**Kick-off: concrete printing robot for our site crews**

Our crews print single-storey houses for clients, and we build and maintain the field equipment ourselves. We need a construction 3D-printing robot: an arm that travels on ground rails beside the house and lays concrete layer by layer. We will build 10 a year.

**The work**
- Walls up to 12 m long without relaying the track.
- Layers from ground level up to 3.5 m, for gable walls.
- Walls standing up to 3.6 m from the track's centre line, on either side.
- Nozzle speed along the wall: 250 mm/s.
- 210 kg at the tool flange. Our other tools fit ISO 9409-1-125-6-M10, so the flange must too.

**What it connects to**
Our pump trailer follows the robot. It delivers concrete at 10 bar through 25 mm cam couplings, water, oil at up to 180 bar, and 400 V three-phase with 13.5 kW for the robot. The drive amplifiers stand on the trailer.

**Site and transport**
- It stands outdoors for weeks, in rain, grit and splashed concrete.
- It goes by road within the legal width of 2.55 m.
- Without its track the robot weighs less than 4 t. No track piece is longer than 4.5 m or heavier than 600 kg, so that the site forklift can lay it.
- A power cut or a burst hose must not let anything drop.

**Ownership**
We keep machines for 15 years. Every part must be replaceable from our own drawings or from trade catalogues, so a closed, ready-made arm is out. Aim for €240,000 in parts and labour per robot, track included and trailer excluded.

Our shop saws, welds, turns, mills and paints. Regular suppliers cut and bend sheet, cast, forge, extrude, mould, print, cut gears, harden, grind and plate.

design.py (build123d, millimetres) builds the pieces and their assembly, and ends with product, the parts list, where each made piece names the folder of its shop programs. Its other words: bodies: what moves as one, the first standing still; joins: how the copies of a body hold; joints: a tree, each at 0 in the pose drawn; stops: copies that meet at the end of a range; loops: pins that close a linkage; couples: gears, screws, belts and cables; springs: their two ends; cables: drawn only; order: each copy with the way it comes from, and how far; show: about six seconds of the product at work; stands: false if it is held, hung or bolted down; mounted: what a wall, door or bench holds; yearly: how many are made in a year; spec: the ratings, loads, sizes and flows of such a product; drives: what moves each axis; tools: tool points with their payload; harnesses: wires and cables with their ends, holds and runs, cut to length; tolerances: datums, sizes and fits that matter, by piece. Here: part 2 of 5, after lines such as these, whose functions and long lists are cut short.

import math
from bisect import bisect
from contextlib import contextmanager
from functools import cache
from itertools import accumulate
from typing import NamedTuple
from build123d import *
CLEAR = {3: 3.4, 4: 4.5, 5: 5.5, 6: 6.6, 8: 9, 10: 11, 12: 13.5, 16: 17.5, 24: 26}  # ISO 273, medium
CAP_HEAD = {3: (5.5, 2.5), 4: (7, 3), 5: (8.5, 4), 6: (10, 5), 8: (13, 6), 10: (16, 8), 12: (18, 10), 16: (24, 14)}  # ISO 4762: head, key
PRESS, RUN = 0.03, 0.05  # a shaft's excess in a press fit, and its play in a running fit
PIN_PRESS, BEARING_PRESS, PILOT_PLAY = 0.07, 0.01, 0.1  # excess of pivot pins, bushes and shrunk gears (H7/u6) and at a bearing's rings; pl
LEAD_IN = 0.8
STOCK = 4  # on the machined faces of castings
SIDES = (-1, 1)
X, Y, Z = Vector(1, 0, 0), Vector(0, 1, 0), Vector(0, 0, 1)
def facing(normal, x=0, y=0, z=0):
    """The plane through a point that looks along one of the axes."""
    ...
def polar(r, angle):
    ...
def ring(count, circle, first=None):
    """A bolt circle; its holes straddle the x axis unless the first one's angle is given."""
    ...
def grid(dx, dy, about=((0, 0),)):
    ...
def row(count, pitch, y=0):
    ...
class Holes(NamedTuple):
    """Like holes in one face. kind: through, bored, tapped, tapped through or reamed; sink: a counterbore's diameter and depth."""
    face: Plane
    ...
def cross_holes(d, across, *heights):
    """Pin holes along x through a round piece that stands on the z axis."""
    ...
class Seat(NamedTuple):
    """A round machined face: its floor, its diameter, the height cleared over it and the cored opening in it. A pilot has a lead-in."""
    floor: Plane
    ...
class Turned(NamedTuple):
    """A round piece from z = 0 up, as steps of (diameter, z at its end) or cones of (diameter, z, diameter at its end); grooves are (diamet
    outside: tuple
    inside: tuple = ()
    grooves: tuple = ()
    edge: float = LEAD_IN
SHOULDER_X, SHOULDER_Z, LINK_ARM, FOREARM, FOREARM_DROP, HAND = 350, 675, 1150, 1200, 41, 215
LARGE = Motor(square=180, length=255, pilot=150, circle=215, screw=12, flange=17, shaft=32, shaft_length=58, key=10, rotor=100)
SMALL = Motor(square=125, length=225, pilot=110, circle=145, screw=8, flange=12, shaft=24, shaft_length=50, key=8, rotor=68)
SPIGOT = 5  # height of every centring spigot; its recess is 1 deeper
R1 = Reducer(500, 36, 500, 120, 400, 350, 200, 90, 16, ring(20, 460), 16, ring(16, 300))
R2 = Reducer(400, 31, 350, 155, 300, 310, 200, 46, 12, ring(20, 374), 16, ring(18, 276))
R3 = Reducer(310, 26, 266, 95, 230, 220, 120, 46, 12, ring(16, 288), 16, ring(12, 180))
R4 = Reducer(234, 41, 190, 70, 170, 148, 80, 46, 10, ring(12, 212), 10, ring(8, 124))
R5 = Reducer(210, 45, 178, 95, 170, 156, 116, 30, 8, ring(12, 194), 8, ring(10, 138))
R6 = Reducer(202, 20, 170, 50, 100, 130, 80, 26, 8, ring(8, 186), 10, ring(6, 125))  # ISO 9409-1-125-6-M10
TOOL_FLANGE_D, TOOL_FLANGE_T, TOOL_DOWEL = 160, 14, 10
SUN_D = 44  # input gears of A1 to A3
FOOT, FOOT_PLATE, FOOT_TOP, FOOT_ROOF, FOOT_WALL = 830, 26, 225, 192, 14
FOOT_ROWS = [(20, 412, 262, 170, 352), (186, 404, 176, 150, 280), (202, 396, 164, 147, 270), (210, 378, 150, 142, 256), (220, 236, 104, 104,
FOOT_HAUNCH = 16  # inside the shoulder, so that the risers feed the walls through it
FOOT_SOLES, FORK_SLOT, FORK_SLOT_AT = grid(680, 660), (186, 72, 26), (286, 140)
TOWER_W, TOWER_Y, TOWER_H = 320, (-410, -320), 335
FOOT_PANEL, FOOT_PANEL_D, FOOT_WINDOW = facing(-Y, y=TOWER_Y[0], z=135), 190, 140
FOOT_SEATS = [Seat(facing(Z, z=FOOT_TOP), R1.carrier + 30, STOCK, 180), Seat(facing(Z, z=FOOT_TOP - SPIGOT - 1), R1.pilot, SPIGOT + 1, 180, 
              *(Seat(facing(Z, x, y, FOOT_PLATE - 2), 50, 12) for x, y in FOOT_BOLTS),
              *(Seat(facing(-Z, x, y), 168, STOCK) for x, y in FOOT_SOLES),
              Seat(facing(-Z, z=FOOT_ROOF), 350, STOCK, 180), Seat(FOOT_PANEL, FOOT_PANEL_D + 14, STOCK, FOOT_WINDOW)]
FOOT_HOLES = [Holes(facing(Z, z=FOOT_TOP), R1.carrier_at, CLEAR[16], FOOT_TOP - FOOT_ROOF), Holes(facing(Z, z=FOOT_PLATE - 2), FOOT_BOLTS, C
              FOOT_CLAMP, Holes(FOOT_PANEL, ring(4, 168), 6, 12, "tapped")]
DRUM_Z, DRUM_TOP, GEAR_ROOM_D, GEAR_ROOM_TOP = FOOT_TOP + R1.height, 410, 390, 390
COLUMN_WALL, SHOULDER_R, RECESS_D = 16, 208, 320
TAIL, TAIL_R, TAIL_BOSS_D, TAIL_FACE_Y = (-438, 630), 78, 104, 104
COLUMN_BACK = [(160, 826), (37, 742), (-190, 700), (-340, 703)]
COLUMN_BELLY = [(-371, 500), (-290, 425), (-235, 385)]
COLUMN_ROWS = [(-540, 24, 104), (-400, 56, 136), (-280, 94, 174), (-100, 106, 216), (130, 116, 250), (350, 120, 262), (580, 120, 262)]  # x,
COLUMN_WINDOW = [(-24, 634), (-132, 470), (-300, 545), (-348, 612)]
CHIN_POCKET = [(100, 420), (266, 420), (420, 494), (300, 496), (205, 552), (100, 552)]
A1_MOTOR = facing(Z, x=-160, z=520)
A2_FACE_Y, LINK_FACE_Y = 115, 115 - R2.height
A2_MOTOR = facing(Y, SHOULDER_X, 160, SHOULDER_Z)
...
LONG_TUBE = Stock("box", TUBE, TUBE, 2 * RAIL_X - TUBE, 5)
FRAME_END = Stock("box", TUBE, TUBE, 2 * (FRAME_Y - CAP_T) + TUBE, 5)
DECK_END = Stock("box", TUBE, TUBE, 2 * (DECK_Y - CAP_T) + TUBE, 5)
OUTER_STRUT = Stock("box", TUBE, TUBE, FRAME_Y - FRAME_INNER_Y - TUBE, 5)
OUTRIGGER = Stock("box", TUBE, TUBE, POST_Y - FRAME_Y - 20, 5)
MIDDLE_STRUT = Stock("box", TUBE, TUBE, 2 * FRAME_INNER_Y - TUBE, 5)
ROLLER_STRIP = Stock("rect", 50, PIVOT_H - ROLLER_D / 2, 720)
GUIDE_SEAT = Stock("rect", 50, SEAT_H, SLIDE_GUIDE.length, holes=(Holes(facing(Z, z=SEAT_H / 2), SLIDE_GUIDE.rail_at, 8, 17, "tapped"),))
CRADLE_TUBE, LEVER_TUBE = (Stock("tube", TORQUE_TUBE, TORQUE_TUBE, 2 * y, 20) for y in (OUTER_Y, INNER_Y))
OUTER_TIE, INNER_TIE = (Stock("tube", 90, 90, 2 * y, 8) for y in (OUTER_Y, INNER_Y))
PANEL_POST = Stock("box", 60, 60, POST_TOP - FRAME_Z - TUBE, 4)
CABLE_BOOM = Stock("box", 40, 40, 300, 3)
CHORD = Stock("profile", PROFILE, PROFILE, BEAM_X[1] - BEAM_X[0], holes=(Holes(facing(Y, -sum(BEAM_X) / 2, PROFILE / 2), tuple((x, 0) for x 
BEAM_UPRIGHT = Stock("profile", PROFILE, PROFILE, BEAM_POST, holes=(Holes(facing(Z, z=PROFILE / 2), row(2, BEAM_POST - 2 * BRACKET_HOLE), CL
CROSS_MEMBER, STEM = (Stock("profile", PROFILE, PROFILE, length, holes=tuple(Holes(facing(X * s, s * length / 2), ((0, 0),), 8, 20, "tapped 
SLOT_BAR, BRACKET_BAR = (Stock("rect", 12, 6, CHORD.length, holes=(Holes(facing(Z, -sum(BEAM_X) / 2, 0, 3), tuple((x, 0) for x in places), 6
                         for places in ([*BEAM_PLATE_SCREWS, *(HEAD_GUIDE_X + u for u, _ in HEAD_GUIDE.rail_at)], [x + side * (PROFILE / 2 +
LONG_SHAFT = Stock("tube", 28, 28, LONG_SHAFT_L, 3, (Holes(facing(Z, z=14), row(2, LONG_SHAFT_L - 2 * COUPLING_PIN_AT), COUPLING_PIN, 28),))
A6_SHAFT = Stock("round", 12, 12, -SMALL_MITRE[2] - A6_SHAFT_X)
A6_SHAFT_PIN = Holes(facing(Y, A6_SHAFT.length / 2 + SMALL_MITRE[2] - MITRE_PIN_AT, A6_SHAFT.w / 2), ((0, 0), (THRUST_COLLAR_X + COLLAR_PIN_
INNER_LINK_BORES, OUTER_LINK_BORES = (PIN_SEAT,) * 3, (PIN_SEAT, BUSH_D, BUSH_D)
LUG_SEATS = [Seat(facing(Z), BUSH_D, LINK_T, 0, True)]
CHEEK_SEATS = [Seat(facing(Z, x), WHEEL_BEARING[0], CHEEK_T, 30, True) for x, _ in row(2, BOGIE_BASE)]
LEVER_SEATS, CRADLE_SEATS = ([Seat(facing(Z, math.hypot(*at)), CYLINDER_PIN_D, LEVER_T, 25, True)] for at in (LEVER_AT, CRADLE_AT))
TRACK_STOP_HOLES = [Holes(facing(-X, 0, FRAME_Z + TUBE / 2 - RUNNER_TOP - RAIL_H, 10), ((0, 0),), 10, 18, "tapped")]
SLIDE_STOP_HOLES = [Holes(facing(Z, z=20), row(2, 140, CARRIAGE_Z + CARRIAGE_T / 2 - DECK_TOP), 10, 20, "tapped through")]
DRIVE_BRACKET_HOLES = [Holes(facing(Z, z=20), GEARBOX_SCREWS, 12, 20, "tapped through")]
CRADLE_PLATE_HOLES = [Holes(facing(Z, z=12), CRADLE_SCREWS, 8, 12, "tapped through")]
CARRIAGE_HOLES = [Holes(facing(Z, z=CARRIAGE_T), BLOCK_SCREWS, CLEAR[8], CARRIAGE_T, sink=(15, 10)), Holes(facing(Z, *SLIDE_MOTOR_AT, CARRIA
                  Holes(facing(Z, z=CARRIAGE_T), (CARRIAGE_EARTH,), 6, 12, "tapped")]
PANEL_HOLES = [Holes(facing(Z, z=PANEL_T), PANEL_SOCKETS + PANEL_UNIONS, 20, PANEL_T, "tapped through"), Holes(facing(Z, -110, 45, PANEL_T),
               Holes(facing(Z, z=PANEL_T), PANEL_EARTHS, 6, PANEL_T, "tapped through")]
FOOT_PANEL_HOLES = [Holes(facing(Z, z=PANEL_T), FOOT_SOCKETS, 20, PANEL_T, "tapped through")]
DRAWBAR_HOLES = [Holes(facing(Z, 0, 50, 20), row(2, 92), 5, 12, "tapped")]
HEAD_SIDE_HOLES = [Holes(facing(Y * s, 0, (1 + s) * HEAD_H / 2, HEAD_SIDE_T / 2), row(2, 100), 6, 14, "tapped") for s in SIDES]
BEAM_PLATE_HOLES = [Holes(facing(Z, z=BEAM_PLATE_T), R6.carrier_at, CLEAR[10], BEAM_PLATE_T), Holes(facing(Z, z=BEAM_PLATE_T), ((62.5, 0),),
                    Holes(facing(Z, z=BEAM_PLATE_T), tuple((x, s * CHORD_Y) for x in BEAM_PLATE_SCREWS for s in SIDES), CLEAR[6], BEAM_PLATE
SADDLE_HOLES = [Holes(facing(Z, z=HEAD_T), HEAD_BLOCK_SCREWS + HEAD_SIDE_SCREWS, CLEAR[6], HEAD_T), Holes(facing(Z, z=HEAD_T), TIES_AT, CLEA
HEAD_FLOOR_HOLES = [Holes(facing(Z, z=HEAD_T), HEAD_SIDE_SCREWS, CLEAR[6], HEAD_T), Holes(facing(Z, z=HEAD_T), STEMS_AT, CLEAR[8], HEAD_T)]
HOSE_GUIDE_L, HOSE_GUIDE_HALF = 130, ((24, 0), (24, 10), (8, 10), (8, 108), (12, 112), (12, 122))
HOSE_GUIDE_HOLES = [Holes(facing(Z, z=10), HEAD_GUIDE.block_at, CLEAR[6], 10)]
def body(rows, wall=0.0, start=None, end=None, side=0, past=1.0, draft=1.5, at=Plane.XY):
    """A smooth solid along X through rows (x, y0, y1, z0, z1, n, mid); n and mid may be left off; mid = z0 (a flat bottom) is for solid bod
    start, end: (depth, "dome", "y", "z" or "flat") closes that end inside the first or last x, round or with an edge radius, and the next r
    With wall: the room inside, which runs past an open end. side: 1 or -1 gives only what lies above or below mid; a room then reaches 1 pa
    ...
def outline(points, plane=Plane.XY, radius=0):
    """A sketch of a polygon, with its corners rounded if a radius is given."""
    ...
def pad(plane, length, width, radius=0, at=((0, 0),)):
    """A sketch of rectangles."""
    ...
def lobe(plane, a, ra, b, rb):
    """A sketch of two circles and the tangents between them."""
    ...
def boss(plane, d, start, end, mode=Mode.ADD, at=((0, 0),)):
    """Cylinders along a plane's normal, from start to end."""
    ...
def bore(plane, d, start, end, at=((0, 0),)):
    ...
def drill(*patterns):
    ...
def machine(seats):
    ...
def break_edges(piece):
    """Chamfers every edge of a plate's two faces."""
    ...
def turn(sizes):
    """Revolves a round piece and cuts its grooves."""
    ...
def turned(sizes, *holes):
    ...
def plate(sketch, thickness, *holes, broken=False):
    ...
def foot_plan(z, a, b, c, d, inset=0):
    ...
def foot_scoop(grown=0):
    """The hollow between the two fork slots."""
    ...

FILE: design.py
@cache
def foot_form():
    with BuildPart() as form:
        with BuildSketch() as flange:
            Rectangle(FOOT, FOOT)
            with Locations((0, FOOT / 2 + 500)):
                Circle(548, mode=Mode.SUBTRACT)
            fillet(flange.vertices(), 70)
        extrude(amount=FOOT_PLATE, taper=2)
        boss(Plane.XY, 130, -STOCK, 0, at=FOOT_SOLES)
        loft([foot_plan(*r) for r in FOOT_ROWS], ruled=True)
        add(foot_scoop(), mode=Mode.SUBTRACT)
        boss(Plane.XY, R1.carrier + 20, FOOT_ROOF, FOOT_TOP + STOCK)
        with BuildPart() as tower:
            loft([pad(Plane.XY.offset(z), TOWER_W - less, TOWER_Y[1] - TOWER_Y[0] - less, 26, [(0, sum(TOWER_Y) / 2 + 2)]) for z, less in ((10, 0), (TOWER_H, 17))], ruled=True)
            fillet(tower.edges().group_by(Axis.Z)[-1], 10)
        extrude(pad(Plane.XY.offset(10), 200, 150, 20, [(0, -300)]), 204, taper=2)
        boss(FOOT_PANEL, FOOT_PANEL_D + 4, -24, STOCK)
    return form.part


@cache
def foot_room():
    with BuildPart() as room:
        low, high = FOOT_ROWS[:2]
        roof = FOOT_ROOF + 4
        share = (roof - FOOT_HAUNCH - low[0]) / (roof - low[0])
        knee = [a + share * (b - a) for a, b in zip((*low, FOOT_WALL), (roof, *high[1:], FOOT_WALL + 4))]
        loft([foot_plan(-STOCK, *low[1:], FOOT_WALL - 1), foot_plan(*low, FOOT_WALL), foot_plan(*knee), foot_plan(roof, *high[1:], FOOT_WALL + 4 + FOOT_HAUNCH)], ruled=True)
        add(foot_scoop(FOOT_WALL), mode=Mode.SUBTRACT)
        bore(Plane.XY, 340, FOOT_ROOF - STOCK, FOOT_TOP)
        boss(Plane.XY, 180, FOOT_ROOF - 20, FOOT_TOP + STOCK)
        extrude(pad(Plane.XZ, *FORK_SLOT, [(s * FORK_SLOT_AT[0], FORK_SLOT_AT[1]) for s in SIDES]), 330, both=True)
        boss(FOOT_PANEL, FOOT_WINDOW, -60, STOCK)
        boss(FOOT_PANEL, FOOT_WINDOW - 10, -190, -60)
        extrude(pad(Plane.XY.offset(40), TOWER_W - 2 * FOOT_WALL - 2, 60, 14, [(0, sum(TOWER_Y) / 2 + 2)]), TOWER_H - 40 - FOOT_WALL, taper=1.5)
    return room.part


def make_foot():
    with BuildPart() as foot:
        add(foot_form())
        add(foot_room(), mode=Mode.SUBTRACT)
        machine(FOOT_SEATS)
        drill(*FOOT_HOLES)
    return foot.part


def column_side(inset=0):
    """The column's outline from the side: shoulder, back, tail and belly."""
    shoulder, tail = Vector(SHOULDER_X, SHOULDER_Z), Vector(TAIL)
    chin, brow, rump, vent = (centre + Vector(polar(r, a)) for centre, r, a in ((shoulder, SHOULDER_R, -62), (shoulder, SHOULDER_R, 112), (tail, TAIL_R, 88), (tail, TAIL_R, 240)))
    throat = chin + Vector(polar((chin.Y - COLUMN_BELLY[-1][1]) / math.sin(math.radians(28)), 208))
    with BuildSketch(Plane.XZ) as side:
        with BuildLine():
            ThreePointArc(chin, shoulder + X * SHOULDER_R, brow)
            Spline(brow, *COLUMN_BACK, rump, tangents=[polar(1, 202), polar(1, 178)])
            ThreePointArc(rump, tail - X * TAIL_R, vent)
            Spline(vent, *COLUMN_BELLY, tangents=[polar(1, -30), polar(1, -30)])
            Polyline(COLUMN_BELLY[-1], throat, chin)
        make_face()
        fillet(side.vertices().group_by(Axis.Y)[0], 60)
        if inset:
            offset(amount=-inset)
    return Face(Wire([Edge.make_spline(e.positions([k / 12 for k in range(13)])) if e.geom_type == GeomType.OFFSET else e for e in side.sketch.edges()]))


def column_slab(inset=0):
    """The column's cheek from above: it sweeps in toward the tail and leans in at its foot."""
    with BuildPart() as slab:
        for x, inner, outer in COLUMN_ROWS:
            with BuildSketch(Plane.YZ.offset(x)):
                with BuildLine():
                    crown = Spline(*((outer - inset - lean, z) for lean, z in ((52, 370), (12, 520), (0, 690), (10, 900))))
                    Polyline(crown @ 1, (inner - 3 * inset, 900), (inner - 3 * inset, 370), crown @ 0)
                make_face()
        loft()
    return slab.part


@cache
def column_casting():
    with BuildPart() as casting:
        extrude(column_side(), 300, dir=Y)
        add(column_slab(), mode=Mode.INTERSECT)
        fillet(max((f for f in casting.faces() if f.normal_at().Y > 0.5), key=lambda f: f.area).edges(), 20)
        with BuildPart(mode=Mode.SUBTRACT):
            extrude(column_side(COLUMN_WALL + 2), 300, dir=Y)
            add(column_slab(COLUMN_WALL), mode=Mode.INTERSECT)
            bore(A2_MOTOR, 2 * SHOULDER_R - 20, -200, 200)
            bore(facing(Y, TAIL[0], 0, TAIL[1]), 2 * TAIL_R - 10, -10, 300)
            extrude(pad(Plane.XZ, 300, 200, at=[(380, 450)]), 300, dir=Y, mode=Mode.SUBTRACT)
        extrude(outline(COLUMN_WINDOW, Plane.XZ, 14), 300, dir=Y, mode=Mode.SUBTRACT)
        with BuildPart():  # the drum's shoulder swells out of the cheek
            with BuildSketch(Plane.XZ):
                with BuildLine():
                    swell = Spline((R1.flange / 2 - 2, 380), (232, 425), (185, 468))
                    Polyline(swell @ 1, (177, 468), (177, 380), swell @ 0)
                make_face()
            revolve(axis=Axis.Z)
            extrude(pad(Plane.XY, 600, 200, at=[(0, 255)]), 500, mode=Mode.INTERSECT)
        with BuildPart() as drum:
            boss(Plane.XY, R1.flange, DRUM_Z - STOCK, DRUM_TOP)
            fillet(drum.edges().group_by(Axis.Z)[-1], 18)
        extrude(pad(A1_MOTOR.offset(STOCK), LARGE.square + 6, LARGE.square + 6, 22), DRUM_TOP - 24 - A1_MOTOR.origin.Z)
        extrude(outline([(120, 396), (236, 396), (400, 462), (240, 500), (150, 590)], facing(-Y, y=130), 12), 54, dir=-Y)  # cradle under the reducer
        extrude(outline(CHIN_POCKET, facing(-Y, y=196), 10), 64, dir=-Y, mode=Mode.SUBTRACT)
        bore(facing(-Y, SHOULDER_X, A2_FACE_Y + 3, SHOULDER_Z), 2 * SHOULDER_R + 6, 0, 100)
        boss(facing(-Y, SHOULDER_X, A2_FACE_Y, SHOULDER_Z), R2.carrier, -20, STOCK)
        boss(facing(Y, TAIL[0], 0, TAIL[1]), TAIL_BOSS_D, BALANCER_Y + 29 - STOCK, 70)
        extrude(pad(RDC_FACE, 200, 140, 12, [(0, 85)]), -25)
        for d, start in ((BALANCER_PIN - 13, BALANCER_Y), (54, BALANCER_Y + 110)):
            bore(facing(Y, TAIL[0], 0, TAIL[1]), d, start, 150)
        bore(A2_MOTOR, RECESS_D, STOCK, 150)
        bore(A2_MOTOR, LARGE.pilot - 10, -80, 10)
        bore(facing(X, 100, 196, SHOULDER_Z - 85), 54, 0, 160)  # way of the A2 motor's cables
        bore(Plane.XY, GEAR_ROOM_D, DRUM_Z - STOCK, GEAR_ROOM_TOP)
        bore(Plane.XY, R1.bore + 14, DRUM_Z, DRUM_TOP)
        bore(A1_MOTOR, LARGE.pilot - 10, DRUM_TOP - A1_MOTOR.origin.Z, STOCK)
        bore(A1_MOTOR, 60, DRUM_Z - A1_MOTOR.origin.Z, 0)
    return casting.part


def make_column():
    with BuildPart() as column:
        add(column_casting())
        extrude(pad(A1_MOTOR, LARGE.square + 8, LARGE.square + 8, 10), STOCK, mode=Mode.SUBTRACT)
        machine(COLUMN_SEATS)
        drill(*COLUMN_HOLES, *COLUMN_JIG_HOLES)
    return column.part


def link_body(wall=0):
    return body([(*r, 0) for r in LINK_ROWS], wall, start=(-LINK_ROWS[0][0], "y"), end=(LINK_ROWS[-1][4], "y"))


@cache
def link_form():
    with BuildPart() as form:
        add(link_body())
        boss(facing(Y, y=LINK_FACE_Y), R2.flange + 2, -LINK_FLANGE_T - 2, STOCK)
        boss(facing(Y, LINK_ARM, ELBOW_FACE_Y), R3.carrier + 20, -30, STOCK)
        with BuildPart() as crank:
            extrude(lobe(facing(-Y, y=CRANK_Y[1]), (0, CRANK), CRANK_R, (120, 120), 70), CRANK_Y[1] - CRANK_Y[0])
            fillet(crank.edges().filter_by(Axis.Y, reverse=True), 14)
            extrude(lobe(facing(-Y, y=BALANCER_Y), (10, CRANK + 40), 36, (70, CRANK + 56), 54), ROD_WAY / 2, both=True, mode=Mode.SUBTRACT)  # the rod's way with the arm leaning back
        with BuildPart() as horns:  # horns for the buffers of A2 and A3; the buffers are left off, and the controller limits both axes
            extrude(lobe(facing(-Y, y=-58), (120, 160), 56, (178, 244), 24), 56)
            extrude(lobe(facing(-Y, y=-58), (110, -160), 50, (70, -236), 22), 56)
            extrude(lobe(facing(-Y, y=-146), (LINK_ARM - 215, 25), 27, (LINK_ARM - 215, -25), 27), 52)
            fillet(horns.edges().filter_by(Axis.Y, reverse=True), 10)
    return form.part


@cache
def link_room():
    with BuildPart() as room:
        add(link_body(LINK_WALL))
        bore(facing(Y, y=LINK_FACE_Y), R2.flange + 30, -LINK_FLANGE_T, 0)
        bore(facing(Y, LINK_ARM, ELBOW_FACE_Y), 340, -ELBOW_FLANGE_T - STOCK, 0)
        bore(facing(Y, z=CRANK), 2 * CRANK_R - 6, -300, CRANK_Y[1] - 4)
        with BuildPart():  # the hood stands open over the flange
            boss(facing(Y, HOOD_AT[0], LINK_FACE_Y, HOOD_AT[1]), 2 * HOOD_R, -LINK_FLANGE_T, -280)
            bore(facing(Y, z=CRANK), 2 * CRANK_R + 6, -330, CRANK_Y[1] + 1)
        extrude(lobe(facing(-Y, y=BALANCER_Y), (0, CRANK), 52, (-130, CRANK - 20), 150), CRANK_SLOT / 2, both=True)
        extrude(pad(facing(-Y, y=BALANCER_Y), 80, 90, at=[(0, CRANK - 45)]), CRANK_SLOT / 2, both=True)
        boss(facing(Y, y=LINK_FACE_Y), LINK_SEATS[0].opening, -SPIGOT - 3, STOCK + 1)
        boss(facing(Y, LINK_ARM, ELBOW_FACE_Y), ELBOW_RECESS_D, -ELBOW_FLANGE_T - STOCK, -200)
        boss(facing(Y, LINK_CORE_HOLE[0]), LINK_CORE_HOLE[1], -240, -120)
    return room.part


def make_link_arm():
    with BuildPart() as link:
        add(link_form())
        add(link_room(), mode=Mode.SUBTRACT)
        machine(LINK_SEATS)
        drill(*LINK_HOLES, *LINK_CLAMPS)
    return link.part


def forearm_body(wall=0):
    return body([(*r, -FOREARM_DROP) for r in FOREARM_ROWS], wall)


@cache
def forearm_form():
    with BuildPart() as form:
        add(forearm_body())
        boss(facing(-Y, y=FOREARM_FACE_Y), R3.flange + 2, -40, STOCK)
        extrude(pad(A3_MOTOR.offset(STOCK), LARGE.square + 10, LARGE.square + 10, 24), -30)
        with BuildPart() as pads:
            for x in LOAD_PADS:
                extrude(pad(facing(Z, x, 18, LOAD_PAD_Z), 40, 130, 19), -72, taper=-3)
            fillet(pads.edges().group_by(Axis.Z)[-1], 4)
        with BuildPart() as stop:  # lug for the buffer of A3
            extrude(lobe(facing(-Y, y=-60), polar(215, 2), 26, polar(215, 30), 26), 112)
            fillet(stop.edges().group_by(Axis.Y)[0], 8)
        with Locations(facing(Z, 165, 116, -32)):  # the swell under the motor's cables
            add(revolve(outline([(0, -85), (20, -40), (27, 30), (22, 72), (0, 72)], Plane.XZ), Axis.Z, mode=Mode.PRIVATE))
        boss(HANGER.face, 34, -18, 0)
    return form.part


@cache
def forearm_room():
    with BuildPart() as room:
        add(forearm_body(FOREARM_WALL))
        extrude(pad(facing(X, FOREARM_BACK + 24), 600, 600), FOREARM_NOSE - FOREARM_BACK - 58, mode=Mode.INTERSECT)
        bore(facing(-Y, y=FOREARM_FACE_Y), R3.flange + 14, -34, 0)
        extrude(pad(A3_MOTOR, LARGE.square + 14, LARGE.square + 14, 24), -34, mode=Mode.SUBTRACT)
        bore(HANGER.face, 30, -26, 0)
        boss(facing(-Y, y=FOREARM_FACE_Y), 210, -50, 50)
        boss(A3_MOTOR, LARGE.pilot - 10, -50, 50)
        for motor in WRIST_MOTORS:
            boss(motor, SMALL.pilot - 10, -40, 50)
        boss(NOSE, NOSE_BORE, -50, 50)
        extrude(pad(NOSE, 50, 208, 16), 50, both=True)  # ways for the two shafts and the A6 motor's plugs
        extrude(pad(NOSE, 100, 76, 10, [(50, 0)]), 50, both=True)
        boss(facing(Z, A6_CABLE_HOLE[0], 45), A6_CABLE_HOLE[1], 40, 150)
    return room.part


def make_forearm():
    with BuildPart() as forearm:
        add(forearm_form())
        add(forearm_room(), mode=Mode.SUBTRACT)
        machine(FOREARM_SEATS)
        drill(*FOREARM_HOLES, FOREARM_CLAMPS, HANGER)
    return forearm.part


@cache
def wrist_body_form():
    with BuildPart() as form:
        boss(facing(X), NECK_D, NECK_X, 0)
        boss(facing(X), R4.carrier - 2, NECK_X - STOCK, NECK_X + NECK_FLANGE_T)
        fillet(form.edges().filter_by(GeomType.CIRCLE).group_by(Axis.X)[1], 4)
        boss(facing(Y), 2 * EYE_R, -EYE_Y - STOCK, EYE_Y + STOCK)
    return form.part


@cache
def wrist_body_room():
    with BuildPart() as room:
        boss(facing(X), 44, NECK_X - 50, 0)
        boss(facing(Y), EYE_ROOM, EYE_FLOOR, EYE_Y + 50)
        boss(facing(Y), 30, -EYE_Y - 40, 0)
    return room.part


def make_wrist_body():
    with BuildPart() as wrist:
        add(wrist_body_form())
        add(wrist_body_room(), mode=Mode.SUBTRACT)
        machine(WRIST_BODY_SEATS)
        drill(*WRIST_BODY_HOLES)
    return wrist.part


def oval(plane, grown=0):
    return lobe(plane, (0, 0), OVAL_R[0] + grown, (BELT_CENTRES, 0), OVAL_R[1] + grown)


@cache
def swing_form():
    with BuildPart() as form:
        add(body([(*r, 0) for r in SWING_ROWS], start=(CHEEK_R, "y")))
        boss(facing(Y), 2 * CHEEK_R - 4, FORK_GAP - 4, CHEEK_Y + STOCK)
        extrude(oval(facing(-Y, y=4 - FORK_GAP)), CHEEK_Y + STOCK - FORK_GAP + 4)
    return form.part


@cache
def swing_room():
    """The fork's gap, in which the neck swings 125 degrees each way, and the cored bores of the cheeks."""
    with BuildPart() as room:
        extrude(outline([(-140, -130), (158, -130), (85, -25), (85, 25), (158, 130), (-140, 130)], Plane.XZ, 10), FORK_GAP, both=True)
        boss(facing(Y), R5.body - 10, 0, CHEEK_Y + 40)
        boss(facing(Y), 64, -CHEEK_Y - 40, 0)
        boss(facing(X), 62, BELT_CENTRES, SWING_NOSE_X + 20)
        extrude(outline([(98, -28), (146, -72), (146, 72), (98, 28)], facing(-Y, y=52), 8), 78, dir=-Y)
        boss(facing(-Y, BELT_CENTRES), SLEEVE_D - 2 * STOCK, 0, CHEEK_Y)
        boss(facing(-Y, BELT_CENTRES), 66, EYE_Y + STOCK, CHEEK_Y + 40)
    return room.part


def make_swing_housing():
    with BuildPart() as swing:
        add(swing_form())
        add(swing_room(), mode=Mode.SUBTRACT)
        machine(SWING_SEATS)
        drill(*SWING_HOLES, *SWING_JIG_HOLES)
    return swing.part


# ---- Wrist drive and covers
def tooth_half_angle(module, teeth, r, backlash):
    """Half the angle that an involute tooth of 20 degrees covers at a radius."""
    pitch_r, pressure = module * teeth / 2, math.radians(20)
    roll = math.acos(min(pitch_r * math.cos(pressure) / r, 1))
    return math.degrees((math.pi * module / 2 - backlash) / (2 * pitch_r) + math.tan(pressure) - pressure - math.tan(roll) + roll)


def spur(module, teeth, backlash=BACKLASH, tip=1):
    """A sketch of a spur gear with a tooth on +x."""
    root, top = module * (teeth / 2 - 1.25), module * (teeth / 2 + tip)
    start = max(root, module * teeth / 2 * math.cos(math.radians(20)))
    flank = [(r, tooth_half_angle(module, teeth, r, backlash)) for r in (start, module * teeth / 2, top)]
    foot = flank[0][1]
    with BuildLine() as tooth:
        for s in SIDES:
            ThreePointArc(*(polar(r, s * a) for r, a in flank))
            if start > root:
                Line(polar(root, s * foot), polar(start, s * foot))
        ThreePointArc(*(polar(top, s * flank[2][1]) for s in (-1, 0, 1)))
        Line(polar(root, foot), polar(root, 360 / teeth - foot))
    return Face(Wire([edge.rotate(Axis.Z, k * 360 / teeth) for k in range(teeth) for edge in tooth.edges()]))


def make_pinion_shaft(axis):
    length = PINION_SHAFT[axis].outside[-1][1]
    with BuildPart() as shaft:
        turn(PINION_SHAFT[axis])
        extrude(spur(SPUR_MODULE, PINION_TEETH, tip=1.1), length, dir=Z, mode=Mode.INTERSECT)
        drill(PINION_SHAFT_HOLES)
    return shaft.part


def make_cross_shaft():
    with BuildPart() as shaft:
        turn(CROSS_SHAFT)
        drill(*CROSS_SHAFT_PINS)
    return shaft.part


def make_spur_wheel(axis):
    with BuildPart() as wheel:
        turn(WHEEL_BLANK[axis])
        extrude(spur(SPUR_MODULE, WHEEL_TEETH, tip=1.1), WHEEL_W, dir=Z, mode=Mode.INTERSECT)
    return wheel.part


def make_wrist_adapter():
    with BuildPart() as adapter:
        turn(ADAPTER)
        machine(ADAPTER_SEATS)
        drill(*ADAPTER_HOLES)
    return adapter.part


def make_gear_case():
    with BuildPart() as case:
        turn(GEAR_CASE)
        machine(GEAR_CASE_SEATS)
        drill(*GEAR_CASE_HOLES)
    return case.part


def make_a5_cover():
    with BuildPart() as cover:
        turn(A5_COVER)
        machine(A5_COVER_SEATS)
        drill(*A5_COVER_HOLES)
    return cover.part


def make_belt_cover():
    length, width, depth = BELT_ROOM
    with BuildPart() as cover:
        extrude(oval(Plane.XY), OVAL_COVER_T, dir=Z)
        chamfer(cover.edges().group_by(Axis.Z)[-1], OVAL_COVER_EDGE)
        with BuildSketch():
            with Locations((BELT_CENTRES / 2, 0)):
                SlotOverall(length, width)
        extrude(amount=depth, mode=Mode.SUBTRACT)
        machine([IDLER_ROOM])
        drill(OVAL_COVER_HOLES)
    return cover.part


def converter_walls(floor, height):
    length, width, _ = RDC_BOX
    extrude(pad(Plane.XY, length, width, 8), height)
    extrude(pad(Plane.XY.offset(floor), length - 2 * RDC_WALL, width - 2 * RDC_WALL, 4), height, mode=Mode.SUBTRACT)
    boss(Plane.XY, 12, 0, height, at=RDC_LID_SCREWS)


def make_lid_gasket():
    with BuildPart() as gasket:
        converter_walls(0, RDC_GASKET)
        bore(Plane.XY, 7, 0, RDC_GASKET, RDC_LID_SCREWS)
    return gasket.part


def make_converter_box():
    height = RDC_BOX[2]
    with BuildPart() as box:
        converter_walls(RDC_WALL, height - RDC_GAP)
        boss(Plane.XY, 7, 0, height, at=RDC_LID_SCREWS)
        bore(Plane.XY, 2.2, height - 12, height, RDC_LID_SCREWS)
        boss(Plane.XY, 8, 0, BOARD_Z, at=BOARD_SCREWS)
        bore(Plane.XY, 2.2, 1.5, BOARD_Z, BOARD_SCREWS)
        bore(Plane.XY, CLEAR[6], 0, RDC_WALL, RDC_SCREWS)
        bore(RDC_ENTRY, RDC_ENTRY_D, -RDC_WALL, 0)
    return box.part


def make_converter_lid():
    return plate(pad(Plane.XY, *RDC_BOX[:2], 8), RDC_LID_T, Holes(facing(Z, z=RDC_LID_T), RDC_LID_SCREWS, CLEAR[3], RDC_LID_T))


def make_converter_board():
    return plate(pad(Plane.XY, *BOARD[:2]), BOARD[2], Holes(facing(Z, z=BOARD[2]), BOARD_SCREWS, 3.2, BOARD[2]))


# ---- Sawn pieces
def slotted_profile():
    """The corners of the 40 x 40 profile with four slots of 8."""
    h = PROFILE / 2
    half = [(h, 2 - h), (h, -4.1), (h - 4, -4.1), (h - 4, -10), (h - 7, -10), (h - 12, -4.5)]
    side = half + [(u, -v) for u, v in half[::-1]]
    return [(u * c - v * s, u * s + v * c) for c, s in ((1, 0), (0, 1), (-1, 0), (0, -1)) for u, v in side]


def sawn(stock):
    with BuildPart() as bar:
        with BuildSketch(Plane.YZ):
            if stock.kind == "rect":
                Rectangle(stock.w, stock.h)
            elif stock.kind == "box":
                RectangleRounded(stock.w, stock.h, 2 * stock.wall)
                RectangleRounded(stock.w - 2 * stock.wall, stock.h - 2 * stock.wall, stock.wall, mode=Mode.SUBTRACT)
            elif stock.kind == "profile":
                Polygon(*slotted_profile(), align=None)
                Circle(3.4, mode=Mode.SUBTRACT)
            else:
                Circle(stock.w / 2)
                if stock.wall:
                    Circle(stock.w / 2 - stock.wall, mode=Mode.SUBTRACT)
        extrude(amount=stock.length / 2, both=True)
        drill(*stock.holes)
    return bar.part


def make_a6_shaft():
    length, height = A6_FLAT
    with BuildPart() as shaft:
        add(sawn(A6_SHAFT))
        extrude(pad(facing(Y, -A6_SHAFT.length / 2, height), 2 * length, A6_SHAFT.w), A6_SHAFT.w, mode=Mode.SUBTRACT)
        drill(A6_SHAFT_PIN)
    return shaft.part


def hose_guide_section():
    return [*HOSE_GUIDE_HALF, *((-y, z) for y, z in HOSE_GUIDE_HALF[::-1])]


def make_hose_guide():
    with BuildPart() as guide:
        extrude(outline(hose_guide_section(), Plane.YZ), HOSE_GUIDE_L / 2, both=True)
        drill(*HOSE_GUIDE_HOLES)
    return guide.part


def make_rail_runner():
    return sawn(RAIL_RUNNER)


def make_sleeper():
    return sawn(SLEEPER)


def make_rack_runner():
    return sawn(RACK_RUNNER)


def make_hook_strip():
    return sawn(HOOK_STRIP)

def make_rail():
    return sawn(RAIL)


def make_frame_end():
    return sawn(FRAME_END)


def make_long_tube():
    return sawn(LONG_TUBE)


def make_outer_strut():
    return sawn(OUTER_STRUT)


def make_middle_strut():
    return sawn(MIDDLE_STRUT)


def make_roller_strip():
    return sawn(ROLLER_STRIP)


def make_outrigger():
    return sawn(OUTRIGGER)


def make_panel_post():
    return sawn(PANEL_POST)


def make_inner_tie():
    return sawn(INNER_TIE)


def make_cradle_tube():
    return sawn(CRADLE_TUBE)


def make_lever_tube():
    return sawn(LEVER_TUBE)


def make_outer_tie():
    return sawn(OUTER_TIE)


def make_deck_end():
    return sawn(DECK_END)


def make_guide_seat():
    return sawn(GUIDE_SEAT)


def make_cable_boom():
    return sawn(CABLE_BOOM)


def make_long_shaft():
    return sawn(LONG_SHAFT)


def make_chord():
    return sawn(CHORD)


def make_beam_upright():
    return sawn(BEAM_UPRIGHT)


def make_bracket_bar():
    return sawn(BRACKET_BAR)


def make_cross_member():
    return sawn(CROSS_MEMBER)


def make_slot_bar():
    return sawn(SLOT_BAR)


def make_stem():
    return sawn(STEM)


# ---- Turned pieces
def make_wheel():
    return turned(WHEEL)


def make_wheel_spacer():
    return turned(WHEEL_SPACER)


def make_axle():
    return turned(AXLE)


def make_floating_wheel():
    return turned(FLOATING_WHEEL)


def make_scissor_pin():
    return turned(SCISSOR_PIN)


def make_roller():
    return turned(ROLLER)


def make_cylinder_pin():
    return turned(CYLINDER_PIN)


def make_foot_pad():
    return turned(FOOT_PAD, FOOT_PAD_HOLES)


def make_a4_pinion_shaft():
    return make_pinion_shaft("A4")


def make_a5_pinion_shaft():
    return make_pinion_shaft("A5")


def make_a5_tube():
    return turned(A5_TUBE)


def make_bearing_spacer():
    return turned(BEARING_SPACER)


def make_a4_wheel():
    return make_spur_wheel("A4")


def make_a5_wheel():
    return make_spur_wheel("A5")


def make_thrust_collar():
    return turned(THRUST_COLLAR, THRUST_COLLAR_HOLES)


def make_bearing_sleeve():
    return turned(SLEEVE, SLEEVE_HOLES)


def make_tail_pin():
    return turned(TAIL_PIN)


def make_crank_pin():
    return turned(CRANK_PIN)


def make_nozzle():
    return turned(NOZZLE, NOZZLE_HOLES)


# ---- Cut plates
def link_seats(bores):
    return [Seat(facing(Z, k * SCISSOR / 2), d, LINK_T, 0, True) for k, d in enumerate(bores)]


def scissor_link(bores):
    length, width, depth = RECESS
    with BuildPart() as link:
        with BuildSketch() as side:
            with Locations((SCISSOR / 2, 0)):
                Rectangle(SCISSOR, LINK_W)
                with GridLocations(SCISSOR / 2, 0, 3, 1):
                    Circle(LINK_EYE / 2)
            fillet([v for v in side.vertices() if abs(abs(v.Y) - LINK_W / 2) < 0.01], 60)
        extrude(amount=LINK_T)
        with BuildSketch(Plane.XY, Plane.XY.offset(LINK_T - depth)):
            with Locations((SCISSOR / 4, 0), (3 * SCISSOR / 4, 0)):
                SlotOverall(length, width)
        extrude(amount=depth, mode=Mode.SUBTRACT)
        break_edges(link)
        machine(link_seats(bores))
    return link.part


def make_inner_link():
    return scissor_link(INNER_LINK_BORES)


def make_outer_link():
    return scissor_link(OUTER_LINK_BORES)


def make_pivot_lug():
    with BuildPart() as lug:
        with BuildSketch() as side:
            with Locations((0, -PIVOT_H)):
                Rectangle(130, PIVOT_H + LINK_EYE / 2, align=(Align.CENTER, Align.MIN))
            fillet(side.vertices().group_by(Axis.Y)[-1], 50)
        extrude(amount=LINK_T)
        machine(LUG_SEATS)
    return lug.part


def lever(at, seats):
    with BuildPart() as arm:
        extrude(lobe(Plane.XY, (0, 0), PIVOT_H - 6, (math.hypot(*at), 0), 42), LEVER_T, dir=Z)
        bore(Plane.XY, TORQUE_TUBE + 0.4, 0, LEVER_T)
        machine(seats)
    return arm.part


def make_lift_lever():
    return lever(LEVER_AT, LEVER_SEATS)


def make_cradle_cheek():
    return lever(CRADLE_AT, CRADLE_SEATS)


def make_cradle_plate():
    return plate(pad(Plane.XY, 280, 2 * (CYLINDER_Y - CYLINDER_EYE / 2 - 1 - LEVER_T), at=[(100, 0)]), 12, *CRADLE_PLATE_HOLES, broken=True)


def make_wheel_cheek():
    top = FRAME_Z - AXLE_Z
    with BuildPart() as cheek:
        with BuildSketch() as side:
            Polygon((-170, -48), (170, -48), (210, top), (-210, top), align=None)
            fillet(side.vertices().group_by(Axis.Y)[0], 45)
        extrude(amount=CHEEK_T)
        machine(CHEEK_SEATS)
    return cheek.part


def make_rail_hook():
    """Hangs from the frame and reaches under the runner's strip, against tipping."""
    neck, jaw = HOOK_GAP[0] - 8, RUNNER_TOP - 19 - HOOK_GAP[1] - FRAME_Z
    return plate(outline([(neck, 0), (neck, jaw), (-40, jaw), (-40, jaw - 30), (44, jaw - 30), (60, -220), (200, 0)]), 20)


def make_striker():
    """The fin under the frame's front, which clears the track of lumps."""
    return plate(outline([(0, 0), (0, -210), (36, -210), (170, 0)]), 20)


def make_gusset():
    return plate(outline([(0, 0), (60, 0), (60, 15), (15, 120), (0, 120)]), 12)


def make_tie_bridge():
    """Is welded on edge to a tube, and takes a cable strap."""
    half = [(12, CABLE_SADDLE_H - 8), (16, 0), (40, 0), (28, CABLE_SADDLE_H)]
    return plate(outline([*half, *((-x, y) for x, y in half[::-1])]), TIE_BRIDGE_T)


def make_tube_cap():
    return plate(pad(Plane.XY, TUBE, TUBE, 10), CAP_T)


def make_track_stop():
    return plate(outline([(0, 0), (260, 0), (260, 40), (60, 340), (0, 340)]), 20, *TRACK_STOP_HOLES)


def make_slide_stop():
    return plate(pad(Plane.XY, 260, 130, at=[(0, 65)]), 20, *SLIDE_STOP_HOLES)


def make_drive_bracket():
    top = FRAME_Z - DRIVE_Z
    side = outline([(-135, -82), (135, -82), (220, top), (-220, top)])
    return plate(side, 20, Holes(facing(Z, z=20), ((0, 0),), GEARBOX_PILOT + MESH_SETTING, 20), *DRIVE_BRACKET_HOLES)


def make_drawbar_lug():
    return plate(outline([(-90, 0), (90, 0), (60, 220), (-60, 220)]), 20, Holes(facing(Z, z=20), ((0, 165),), 40, 20), *DRAWBAR_HOLES)


def make_deck_sheet():
    with BuildPart() as sheet:
        with BuildSketch():
            Rectangle(LONG_TUBE.length - 20, 2 * DECK_INNER_Y - 50)
            with Locations(*DECK_SLOTS_AT):
                SlotOverall(*DECK_SLOT, mode=Mode.SUBTRACT)
        extrude(amount=3)
        break_edges(sheet)
    return sheet.part


def make_carriage_plate():
    with BuildPart() as carriage:
        extrude(pad(Plane.XY, *CARRIAGE, 20), CARRIAGE_T)
        break_edges(carriage)
        bore(Plane.XY, GEARBOX_PILOT + MESH_SETTING, 0, CARRIAGE_T, [SLIDE_MOTOR_AT])
        drill(*CARRIAGE_HOLES)
    return carriage.part


def make_connector_panel():
    return plate(pad(Plane.XY, *PANEL, 10), PANEL_T, Holes(facing(Z, z=PANEL_T), (PANEL_COUPLING,), PANEL_COUPLING_D, PANEL_T), *PANEL_HOLES, broken=True)


def make_foot_panel():
    with BuildPart() as panel:
        boss(Plane.XY, FOOT_PANEL_D, 0, PANEL_T)
        bore(Plane.XY, CLEAR[6], 0, PANEL_T, FOOT_HOLES[-1].at)
        drill(*FOOT_PANEL_HOLES)
    return panel.part


def make_beam_plate():
    end = POSTS_X[1] + PROFILE / 2
    return plate(pad(Plane.XY, end - BEAM_X[0], 2 * CHORD_Y + PROFILE, 4, [((end + BEAM_X[0]) / 2, 0)]), BEAM_PLATE_T, *BEAM_PLATE_HOLES, broken=True)


def make_head_saddle():
    return plate(pad(Plane.XY, HEAD_L, 2 * CHORD_Y + 60, 4), HEAD_T, *SADDLE_HOLES, broken=True)


def make_head_bridge():
    top = facing(Z, z=4)
    return plate(pad(Plane.XY, HOSE_GUIDE_L, 2 * CHORD_Y + 56, 4), 4, Holes(top, HEAD_BLOCK_SCREWS, CLEAR[6], 4), Holes(top, TIES_AT, CLEAR[8], 4), broken=True)


def make_head_floor():
    return plate(pad(Plane.XY, HEAD_L, 2 * (HEAD_Y + HEAD_SIDE_T) + 8, 4), HEAD_T, Holes(facing(Z, z=HEAD_T), ((0, 0),), PIPE_D + 1, HEAD_T), *HEAD_FLOOR_HOLES)


HEAD_MOTOR_FACE = facing(Z, HEAD_MOTOR_AT[0], HEAD_MOTOR_AT[1] - HEAD_FLOOR_Z - HEAD_T, HEAD_SIDE_T)
HEAD_MOTOR_HOLES = Holes(HEAD_MOTOR_FACE, ring(4, 70), CLEAR[5], HEAD_SIDE_T)


def make_head_side():
    spare = Holes(facing(Z, z=HEAD_SIDE_T), (*row(3, 60, 60), *row(2, 70, 100), *row(2, 70, 160), *row(2, 70, 200)), 12, HEAD_SIDE_T)
    return plate(pad(Plane.XY, HEAD_L, HEAD_H, at=[(0, HEAD_H / 2)]), HEAD_SIDE_T, spare, *HEAD_SIDE_HOLES)


def make_head_motor_side():
    x, y, edge = HEAD_MOTOR_FACE.origin.X, HEAD_MOTOR_FACE.origin.Y, -HEAD_L / 2
    with BuildPart() as side:
        add(make_head_side())
        extrude(outline([(edge, HEAD_H - 4), (edge - 14, HEAD_H - 4), (edge - 22, y + 36), (x - 38, y + 36), (x - 38, y - 40), (edge, y - 90)]), HEAD_SIDE_T, dir=Z)
        drill(Holes(HEAD_MOTOR_FACE, ((0, 0),), 41, HEAD_SIDE_T), HEAD_MOTOR_HOLES)
    return side.part


def make_pipe_flange():
    with BuildPart() as flange:
        boss(Plane.XY, 2 * SPRAY_R + 14, 0, 5)
        bore(Plane.XY, PIPE_D + 0.4, 0, 5)
        bore(Plane.XY, CLEAR[8], 0, 5, STEMS_AT)
    return flange.part


# ---- Bent pieces: each starts along +z and bends toward +x
def bent(d, wall, first, radius, angle, last):
    with BuildPart() as tube:
        with BuildLine(Plane.XZ) as path:
            Line((0, 0), (0, first))
            arc = [(radius + u, first + v) for u, v in (polar(radius, 180 - k * angle / 2) for k in range(3))]
            ThreePointArc(*arc)
            if last:
                Line(arc[-1], tuple(map(sum, zip(arc[-1], polar(last, 90 - angle)))))
        with BuildSketch():
            Circle(d / 2)
            if wall:
                Circle(d / 2 - wall, mode=Mode.SUBTRACT)
        sweep(path=path.line)
    return tube.part


def make_feed_pipe():
    return bent(PIPE_D, PIPE_WALL, *PIPE_PATH)


SPRAY_JETS = Holes(facing(-Y, SPRAY_R, -SPRAY_D / 2, SPRAY_TAIL), tuple(polar(SPRAY_R, 165 - 45 * k) for k in range(7)), 1.5, 3)


def make_spray_ring():
    with BuildPart() as hoop:
        add(bent(SPRAY_D, 1, SPRAY_TAIL, SPRAY_R, SPRAY_ANGLE, 0))
        drill(SPRAY_JETS)
    return hoop.part


def make_hose_hanger():
    return bent(HANGER_D, 0, HANGER_PATH[0], HANGER_PATH[1], 90, HANGER_PATH[2])


# ---- Bought parts: fasteners, bearings and seals
def hexagon(plane, flats, height, mode=Mode.ADD):
    extrude(outline(ring(6, flats / math.cos(math.pi / 6)), plane), height, dir=plane.z_dir, mode=mode)


def make_ring(inner, outer, height, z=0):
    with BuildPart() as piece:
        boss(Plane.XY, outer, z, z + height)
        if inner:
            bore(Plane.XY, inner, z, z + height)
    return piece.part


def make_cap_screw(d, length):
    head, key = CAP_HEAD[d]
    with BuildPart() as screw:
        boss(Plane.XY, d, -length, 0)
        boss(Plane.XY, head, 0, d)
        hexagon(Plane.XY.offset(d / 2), key, d, Mode.SUBTRACT)
    return screw.part


def make_nut(d, flats, height):
    with BuildPart() as nut:
        hexagon(Plane.XY, flats, height)
        bore(Plane.XY, d, 0, height)
    return nut.part


def make_set_screw(d, length):
    with BuildPart() as screw:
        boss(Plane.XY, d, -length, 0)
        hexagon(Plane.XY.offset(-d / 2), d / 2, d, Mode.SUBTRACT)
    return screw.part


def make_tapping_screw():
    with BuildPart() as screw:
        boss(Plane.XY, 2.9, -9.5, 0)
        boss(Plane.XY, 5.6, 0, 2.2)
        for size in ((3, 0.7), (0.7, 3)):
            extrude(pad(Plane.XY.offset(1), *size), 2, mode=Mode.SUBTRACT)
    return screw.part


def make_foot_bolt():
    with BuildPart() as bolt:
        boss(Plane.XY, 24, -60, 0)
        boss(Plane.XY, 44, 0, 4)
        hexagon(Plane.XY, 36, 19)
    return bolt.part


def make_inner_ring(size):
    d, outer, width = size
    return make_ring(d - BEARING_PRESS, d + 0.45 * (outer - d), width)


def make_outer_ring(size):
    d, outer, width = size
    return make_ring(d + 0.45 * (outer - d) + 0.1, outer + BEARING_PRESS, width)


def make_circlip(groove, thickness):
    """DIN 471."""
    with BuildPart() as clip:
        boss(Plane.XY, groove + 5.6, 0, thickness, at=[(-0.7, 0)])
        extrude(pad(Plane.XY, 8, 12, 1.5, [(groove / 2, 0)]), thickness)
        bore(Plane.XY, groove, 0, thickness)
        bore(Plane.XY, 2, 0, thickness, [(groove / 2 + 2, s * 4) for s in SIDES])  # for the pliers
        extrude(pad(Plane.XY, groove, 4, at=[(groove / 2, 0)]), thickness, mode=Mode.SUBTRACT)
    return clip.part


def make_flanged_bush():
    with BuildPart() as bush:
        add(make_ring(PIN_D, BUSH_D + PIN_PRESS, LINK_T))
        add(make_ring(PIN_D, 60, LINK_GAP - END_PLAY, END_PLAY - LINK_GAP))
    return bush.part


def make_tube_plug(tube):
    inside = tube.w - 2 * tube.wall + PRESS
    with BuildPart() as plug:
        extrude(pad(Plane.XY, tube.w, tube.w, 2 * tube.wall), 4)
        extrude(pad(Plane.XY, inside, inside, 2 * tube.wall), -14)
        extrude(pad(Plane.XY, inside - 6, inside - 6, tube.wall), -14, mode=Mode.SUBTRACT)
    return plug.part


def make_buffer():
    with BuildPart() as buffer:
        boss(Plane.XY, BUFFER[0], 0, BUFFER[1])
        fillet(buffer.edges().group_by(Axis.Z)[-1], 8)
        boss(Plane.XY, 10, -16, 0)
    return buffer.part


# ---- Bought parts: servo motors, with the flange's face on z = 0 and the shaft below
def keyed(d, key, start, end, mode=Mode.ADD):
    """A shaft with its DIN 6885 key, or the bore for it."""
    boss(Plane.XY, d, start, end, mode)
    extrude(pad(Plane.XY.offset(start), 8, key, at=[(d / 2 - 1, 0)]), end - start, mode=mode)


def motor_socket(m, k):
    """The mouth of the power (0) or resolver (1) socket, which looks toward the flange."""
    return Vector(m.square / 2 + 19, 17 - 35 * k, m.length - 58 + 26 * k)


def make_motor_housing(m):
    with BuildPart() as housing:
        with BuildSketch() as face:
            Rectangle(m.square, m.square)
            chamfer(face.vertices(), 0.05 * m.square)
        extrude(amount=m.length - 30)
        extrude(pad(Plane.XY.offset(m.length - 30), m.square - 12, m.square - 12, 12), 30)
        chamfer(housing.edges().group_by(Axis.Z)[-1], 4)
        corner = m.circle * math.sqrt(0.5) + m.screw * 2
        extrude(pad(Plane.XY.offset(m.flange), 4.6 * m.screw, 4.6 * m.screw, 1.2 * m.screw, grid(corner, corner)), m.length, mode=Mode.SUBTRACT)
        for z in (0.16 * m.length, 0.6 * m.length):  # seams of the end shields
            with BuildSketch(Plane.XY.offset(z)):
                Rectangle(m.square + 2, m.square + 2)
                Rectangle(m.square - 3, m.square - 3, mode=Mode.SUBTRACT)
            extrude(amount=2, mode=Mode.SUBTRACT)
        boss(Plane.XY, m.pilot - PILOT_PLAY, -SPIGOT, 0)
        boss(Plane.XY, 32, m.length, m.length + 16)
        for k, d in enumerate((28, 22)):
            mouth = motor_socket(m, k)
            boss(facing(Z, *mouth), d, 0, 26)
            boss(facing(X, mouth.X, mouth.Y, mouth.Z + 14), d - 4, -28, 0)
        bore(Plane.XY, CLEAR[m.screw], 0, m.flange, ring(4, m.circle))
        bore(Plane.XY, m.square - 26, 26, m.length - 8)
        bore(Plane.XY, 2 * m.shaft + 8, 8, 26)
        bore(Plane.XY, m.shaft + 3.2, -SPIGOT, 8)
    return housing.part


def make_motor_rotor(m):
    with BuildPart() as rotor:
        keyed(m.shaft, m.key, -m.shaft_length, -12)
        boss(Plane.XY, m.shaft, -12, 0)
        boss(Plane.XY, m.shaft + 3, -SPIGOT, m.length - 12)
        boss(Plane.XY, m.rotor, 40, m.length - 90)
    return rotor.part


def make_motor_stator(m):
    return make_ring(m.rotor + 2, m.square - 26, m.length - 114, 32)


def make_motor_bearing(m):
    return make_ring(m.shaft + 3.1, 2 * m.shaft + 8, 17, 8)


def make_motor_brake(m):
    return make_ring(m.shaft + 3.1, m.square - 26, 38, m.length - 74)


def make_motor_resolver(m):
    return make_ring(m.shaft + 4, m.shaft + 36, 22, m.length - 30)


# ---- Bought parts: reducers and gears
def race(r):
    """The outside diameter of a reducer's main bearings and seal."""
    return r.carrier + min((r.body - r.carrier) / 2, 36)


def make_reducer_case(r):
    back = {R1: r.carrier + 16, R2: 0, R3: r.bore, R6: r.bore}.get(r, r.carrier + 1)
    with BuildPart() as case:
        turn(Turned(((r.flange, r.flange_t), (r.body - 2 * PILOT_PLAY, r.height - (15 if r in (R1, R6) else 4))), edge=2))
        boss(Plane.XY, r.spigot - PILOT_PLAY, -SPIGOT, 0)
        bore(Plane.XY, r.carrier + 0.2, 3, r.height)
        bore(Plane.XY, race(r), 5, 5 + 0.16 * r.height)
        bore(Plane.XY, race(r), 0.84 * r.height - 23, r.height)
        if back:
            bore(Plane.XY, back, -SPIGOT, 3)
        if r is R1:  # scallops for the screws' heads, and the stop's lug
            with BuildSketch(Plane.XY.offset(r.flange_t)):
                with PolarLocations(r.flange / 2, len(r.case_at), 180 / len(r.case_at)):
                    RectangleRounded(74, 40, 12)
            extrude(amount=r.height, mode=Mode.SUBTRACT)
            extrude(lobe(Plane.XZ, (r.flange / 2, 76), 16, (r.flange / 2 + 36, 76), 24), 16, both=True)
        if r is R5:  # a bridge carries the input's rear bearing
            extrude(pad(Plane.XY.offset(-SPIGOT), 16, r.carrier + 6), SPIGOT + 3)
            drill(Holes(facing(-Z), r.case_at, CLEAR[8], r.flange_t, sink=(13.5, 9)), Holes(facing(-Z), A5_COVER_HOLES[0].at, 5, 13))
        else:
            bore(Plane.XY, CLEAR[r.case_screw], 0, r.flange_t, r.case_at)
    return case.part


def make_reducer_carrier(r):
    with BuildPart() as carrier:
        boss(Plane.XY, r.carrier, 4, r.height)
        if r is R6:
            boss(Plane.XY, TOOL_FLANGE_D, r.height - TOOL_FLANGE_T, r.height)
            bore(Plane.XY, r.pilot, r.height - 8, r.height)
            bore(Plane.XY, TOOL_DOWEL, r.height - 12, r.height, BEAM_PLATE_HOLES[1].at)
        else:
            boss(Plane.XY, r.pilot - PILOT_PLAY, r.height, r.height + SPIGOT)
        chamfer(carrier.faces().sort_by(Axis.Z)[-1].outer_wire().edges(), LEAD_IN)
        if r is R1:  # centre gear and cable tube
            boss(Plane.XY, -2 * A1_MOTOR.origin.X - SUN_D - 1, -28, 4)
            boss(Plane.XY, r.bore + 10, DRUM_Z - DRUM_TOP, 0)
        bore(Plane.XY, r.bore, -100, 30 if r is R6 else r.height + SPIGOT)
        if r is R4:
            bore(Plane.XY, 60.2, 29.9, 42.1)
        if r in (R4, R5):
            drill(Holes(facing(-Z, z=4), r.carrier_at, CLEAR[r.carrier_screw], r.height, sink=(CAP_HEAD[r.carrier_screw][0] + 1, 11 if r is R4 else 15)))
        else:
            bore(Plane.XY, r.carrier_screw, r.height - 2 * r.carrier_screw, r.height, r.carrier_at)
    return carrier.part


def make_main_bearing(r):
    return make_ring(r.carrier + 0.1, race(r), 0.16 * r.height)


def make_lip_seal(r):
    return make_ring(r.carrier + 0.1, race(r), 7)


def make_sun_shaft(length, screwed=False):
    """The input gear of A1 to A3 and of the gearboxes, in its motor's coordinates."""
    with BuildPart() as sun:
        boss(Plane.XY, SUN_D, -length, -12)
        keyed(LARGE.shaft, LARGE.key, -LARGE.shaft_length, 0, Mode.SUBTRACT)
        if screwed:
            bore(Plane.XY, LARGE.shaft + HUB_PLAY, -LARGE.shaft_length, 0)
            drill(SUN_SCREW)
    return sun.part


def make_a4_input():
    """A hollow shaft with its sun gear."""
    with BuildPart() as shaft:
        add(make_ring(37, WHEEL_BORE["A4"] + PIN_PRESS, A4_X - WHEEL_X["A4"] + 60, WHEEL_X["A4"] - A4_X))
        add(make_ring(37, 60, 12, 30))
    return shaft.part


def make_wrist_input(r, mitre, apex):
    """The input shaft of A5 or A6, with the seat of its mitre gear; apex is the gear's, in the reducer's coordinates."""
    way = math.copysign(1, apex)
    with BuildPart() as shaft:
        boss(Plane.XY, r.bore - 0.2, 3.2 if r is R5 else 25, apex - way * mitre[3])
        boss(Plane.XY, mitre[4], apex - way * mitre[3], apex - way * mitre[2])
        if mitre is SMALL_MITRE:
            drill(cross_holes(GEAR_PIN, mitre[4], apex - way * MITRE_PIN_AT))
    return shaft.part


def make_mitre_gear(size):
    """Its apex is the origin, and a tooth lies on +x."""
    module, teeth, front, back, shaft = size
    r, lean = module * teeth / 2, math.sqrt(0.5)
    flank = [(r * (r + h * lean) / (r - h * lean), tooth_half_angle(module, teeth / lean, r / lean + h, 2 * BACKLASH) / lean) for h in (-1.25 * module, 0, module)]
    heel = [polar(radius, k * 360 / teeth + s * a) for k in range(teeth) for s in SIDES for radius, a in flank[::-s]]
    rim = r + 1.4 * module * lean
    with BuildPart() as gear:
        loft([outline([(x * z / r, y * z / r) for x, y in heel], Plane.XY.offset(z)) for z in (front, rim)], ruled=True)
        revolve(outline([(0, 0), (2 * r, 0), (0, 2 * r)], Plane.XZ), Axis.Z, mode=Mode.INTERSECT)
        boss(Plane.XY, shaft + 13, rim - 1, back)
        bore(Plane.XY, shaft - (PRESS if size is SMALL_MITRE else PIN_PRESS), 0, back)
        if size is SMALL_MITRE:
            drill(cross_holes(GEAR_PIN, shaft + 13, MITRE_PIN_AT))
    return gear.part


def make_shaft_coupling():
    with BuildPart() as coupling:
        add(make_ring(PINION_BEARING[0] + RUN, COUPLING_D, 50))
        bore(Plane.XY, LONG_SHAFT.w + PILOT_PLAY, 25, 50)
        drill(cross_holes(COUPLING_PIN, COUPLING_D, *SLEEVE_PINS_AT))
    return coupling.part


def make_coupling(shaft):
    """From a small motor's keyed shaft to a long one, in the motor's coordinates; the A6 shaft plugs in by its flat."""
    start = -SMALL.shaft_length - 31
    with BuildPart() as coupling:
        add(make_ring(A6_SHAFT.w, COUPLING_D, 60, start))
        keyed(SMALL.shaft, SMALL.key, -SMALL.shaft_length, 0, Mode.SUBTRACT)
        if shaft is A6_SHAFT:
            extrude(pad(Plane.XY.offset(start), 4, shaft.w, at=[(A6_FLAT[1] + 2, 0)]), 26)
            bore(Plane.XY, SMALL.shaft + HUB_PLAY, -SMALL.shaft_length, 0)
            drill(COUPLING_SCREW)
        else:
            bore(Plane.XY, shaft.w + PILOT_PLAY, start, -SMALL.shaft_length)
            drill(cross_holes(COUPLING_PIN, COUPLING_D, MOTOR_PIN_AT))
    return coupling.part


PULLEY_D = PULLEY_TEETH * 5 / math.pi - 1.14


def make_pulley():
    with BuildPart() as pulley:
        turn(Turned(((PULLEY_D + 6, 3), (PULLEY_D, PULLEY_W)), ((15 + RUN, PULLEY_W),), edge=0.5))
        bore(Plane.XY, 3.1, 3, PULLEY_W, ring(PULLEY_TEETH, PULLEY_D - 1.2))
        drill(cross_holes(GEAR_PIN, PULLEY_D, PULLEY_W / 2))
    return pulley.part


def make_tension_roller():
    with BuildPart() as roller:
        boss(Plane.XY, 16, 0, 3)
        boss(Plane.XY, IDLER_D, 3, 22, at=[(-IDLER_THROW, 0)])
        drill(Holes(facing(Z, z=22), ((0, 0),), CLEAR[6], 22, sink=(11, 7)))
    return roller.part


def make_spring_pin(d, length):
    with BuildPart() as pin:
        add(make_ring(0.6 * d, d + PIN_PRESS, length, -length / 2))
        extrude(pad(Plane.XY, 0.5, d, at=[(0, d / 2)]), length, both=True, mode=Mode.SUBTRACT)
    return pin.part


def make_belt():
    with BuildPart() as belt:
        with BuildSketch():
            with Locations((BELT_CENTRES / 2, 0)):
                SlotCenterToCenter(BELT_CENTRES, PULLEY_D + 3.6)
                SlotCenterToCenter(BELT_CENTRES, PULLEY_D, mode=Mode.SUBTRACT)
        extrude(amount=15)
    return belt.part


def make_gearbox_case():
    with BuildPart() as case:
        extrude(pad(Plane.XY, 250, 146, 14), 16)
        boss(Plane.XY, 142, 16, GEARBOX_L)
        boss(Plane.XY, GEARBOX_PILOT, -SPIGOT, 0)
        extrude(pad(Plane.XY.offset(GEARBOX_L), LARGE.square, LARGE.square, 14), -40)
        with BuildSketch():
            with Locations(*GEARBOX_SCREWS):
                SlotCenterToCenter(MESH_SETTING, CLEAR[12], rotation=90)
        extrude(amount=16, mode=Mode.SUBTRACT)
        bore(Plane.XY, 12, GEARBOX_L - 22, GEARBOX_L, ring(4, LARGE.circle))
        bore(Plane.XY, LARGE.pilot, GEARBOX_L - SPIGOT - 1, GEARBOX_L)
        bore(Plane.XY, SUN_D + 1.2, -SPIGOT, GEARBOX_L)
        bore(Plane.XY, 110.2, 29, 111)
    return case.part


def make_gearbox_output():
    with BuildPart() as output:
        keyed(LARGE.shaft, LARGE.key, -GEARBOX_SHAFT, -28)
        bore(Plane.XY, 12, -GEARBOX_SHAFT, 28 - GEARBOX_SHAFT)  # DIN 332 centre hole
        boss(Plane.XY, SUN_D + 1, -28, 30)
        boss(Plane.XY, 110, 30, 110)
        bore(Plane.XY, SUN_D + 1, 80, 110)
    return output.part


def make_rack_pinion(rack):
    with BuildPart() as pinion:
        extrude(spur(rack.module, rack.pinion, 0.08 * rack.module), rack.width, dir=Z)
        keyed(*((14 - BEARING_PRESS, 5) if rack is HEAD_RACK else (LARGE.shaft - BEARING_PRESS, LARGE.key)), 0, rack.width, Mode.SUBTRACT)
    return pinion.part


def make_rack(rack):
    """It lies along x with its teeth toward +y; the pitch line is y = 0, with a gap at x = 0."""
    m, pitch, slope = rack.module, rack.module * math.pi, math.tan(math.radians(20))
    tooth = [(s * (pitch / 4 - h * slope), h) for s in SIDES for h in (-1.25 * m, m)[::-s]]
    teeth = [(x + u, h) for x, _ in row(rack.teeth, pitch) for u, h in tooth]
    end = rack.length / 2
    with BuildPart() as bar:
        extrude(outline([(-end, -rack.back), (-end, -1.25 * m), *teeth, (end, -1.25 * m), (end, -rack.back)]), rack.width / 2, both=True)
        if rack is TRACK_RACK:
            drill(Holes(facing(Y, y=m), TRACK_RACK_SCREWS, CLEAR[10], rack.back + m, sink=(18, 24)))
        elif rack is SLIDE_RACK:
            drill(Holes(facing(Z, 0, -16, rack.width / 2), SLIDE_GUIDE.rail_at, CLEAR[8], rack.width))
        else:
            drill(Holes(facing(Z, 0, -14, rack.width / 2), HEAD_RACK_SCREWS, CLEAR[6], rack.width))
    return bar.part


def make_head_motor_case():
    with BuildPart() as case:
        extrude(pad(Plane.XY, 62, 62, 5), 22)
        boss(Plane.XY, 60, 22, 70)
        extrude(pad(Plane.XY.offset(70), 60, 60, 8), 110)
        boss(Plane.XY, 40, -3, 0)
        boss(facing(-X, -30, 0, 150), 20, 0, 14)
        bore(Plane.XY, 5, 0, 10, HEAD_MOTOR_HOLES.at)
        bore(Plane.XY, 17.1, -3, 41)
    return case.part


def make_head_motor_output():
    with BuildPart() as output:
        keyed(14, 5, -48, -28)
        bore(Plane.XY, 5, -48, -35.5)  # DIN 332 centre hole
        boss(Plane.XY, 17, -28, 40)
    return output.part

# ---- Bought parts: guides, hydraulics and fittings
def rail_section(g, play=0):
    w, waist, h = g.rail_w / 2 + play, 0.37 * g.rail_w + play, g.rail_h
    half = [(w, -play), (w, 0.45 * h), (waist, 0.58 * h), (waist, 0.68 * h), (w, 0.8 * h), (w, h + play)]
    return outline(half + [(-y, z) for y, z in half[::-1]], Plane.YZ)


def make_guide_rail(g):
    with BuildPart() as rail:
        extrude(rail_section(g), g.length / 2, both=True)
        drill(Holes(facing(Z, z=g.rail_h), g.rail_at, CLEAR[g.screw], g.rail_h, sink=(CAP_HEAD[g.screw][0] + 1, 2 * g.screw - 4)))
    return rail.part


def make_guide_block(g):
    with BuildPart() as block:
        extrude(pad(Plane.XY.offset(7), g.block_l - 32, g.block_w), g.height - 7)
        extrude(pad(Plane.XY.offset(7), g.block_l, g.block_w - 3), g.height - 10)
        extrude(rail_section(g, 0.1), g.block_l, both=True, mode=Mode.SUBTRACT)
        bore(Plane.XY, g.screw, g.height - 12, g.height, g.block_at)
    return block.part
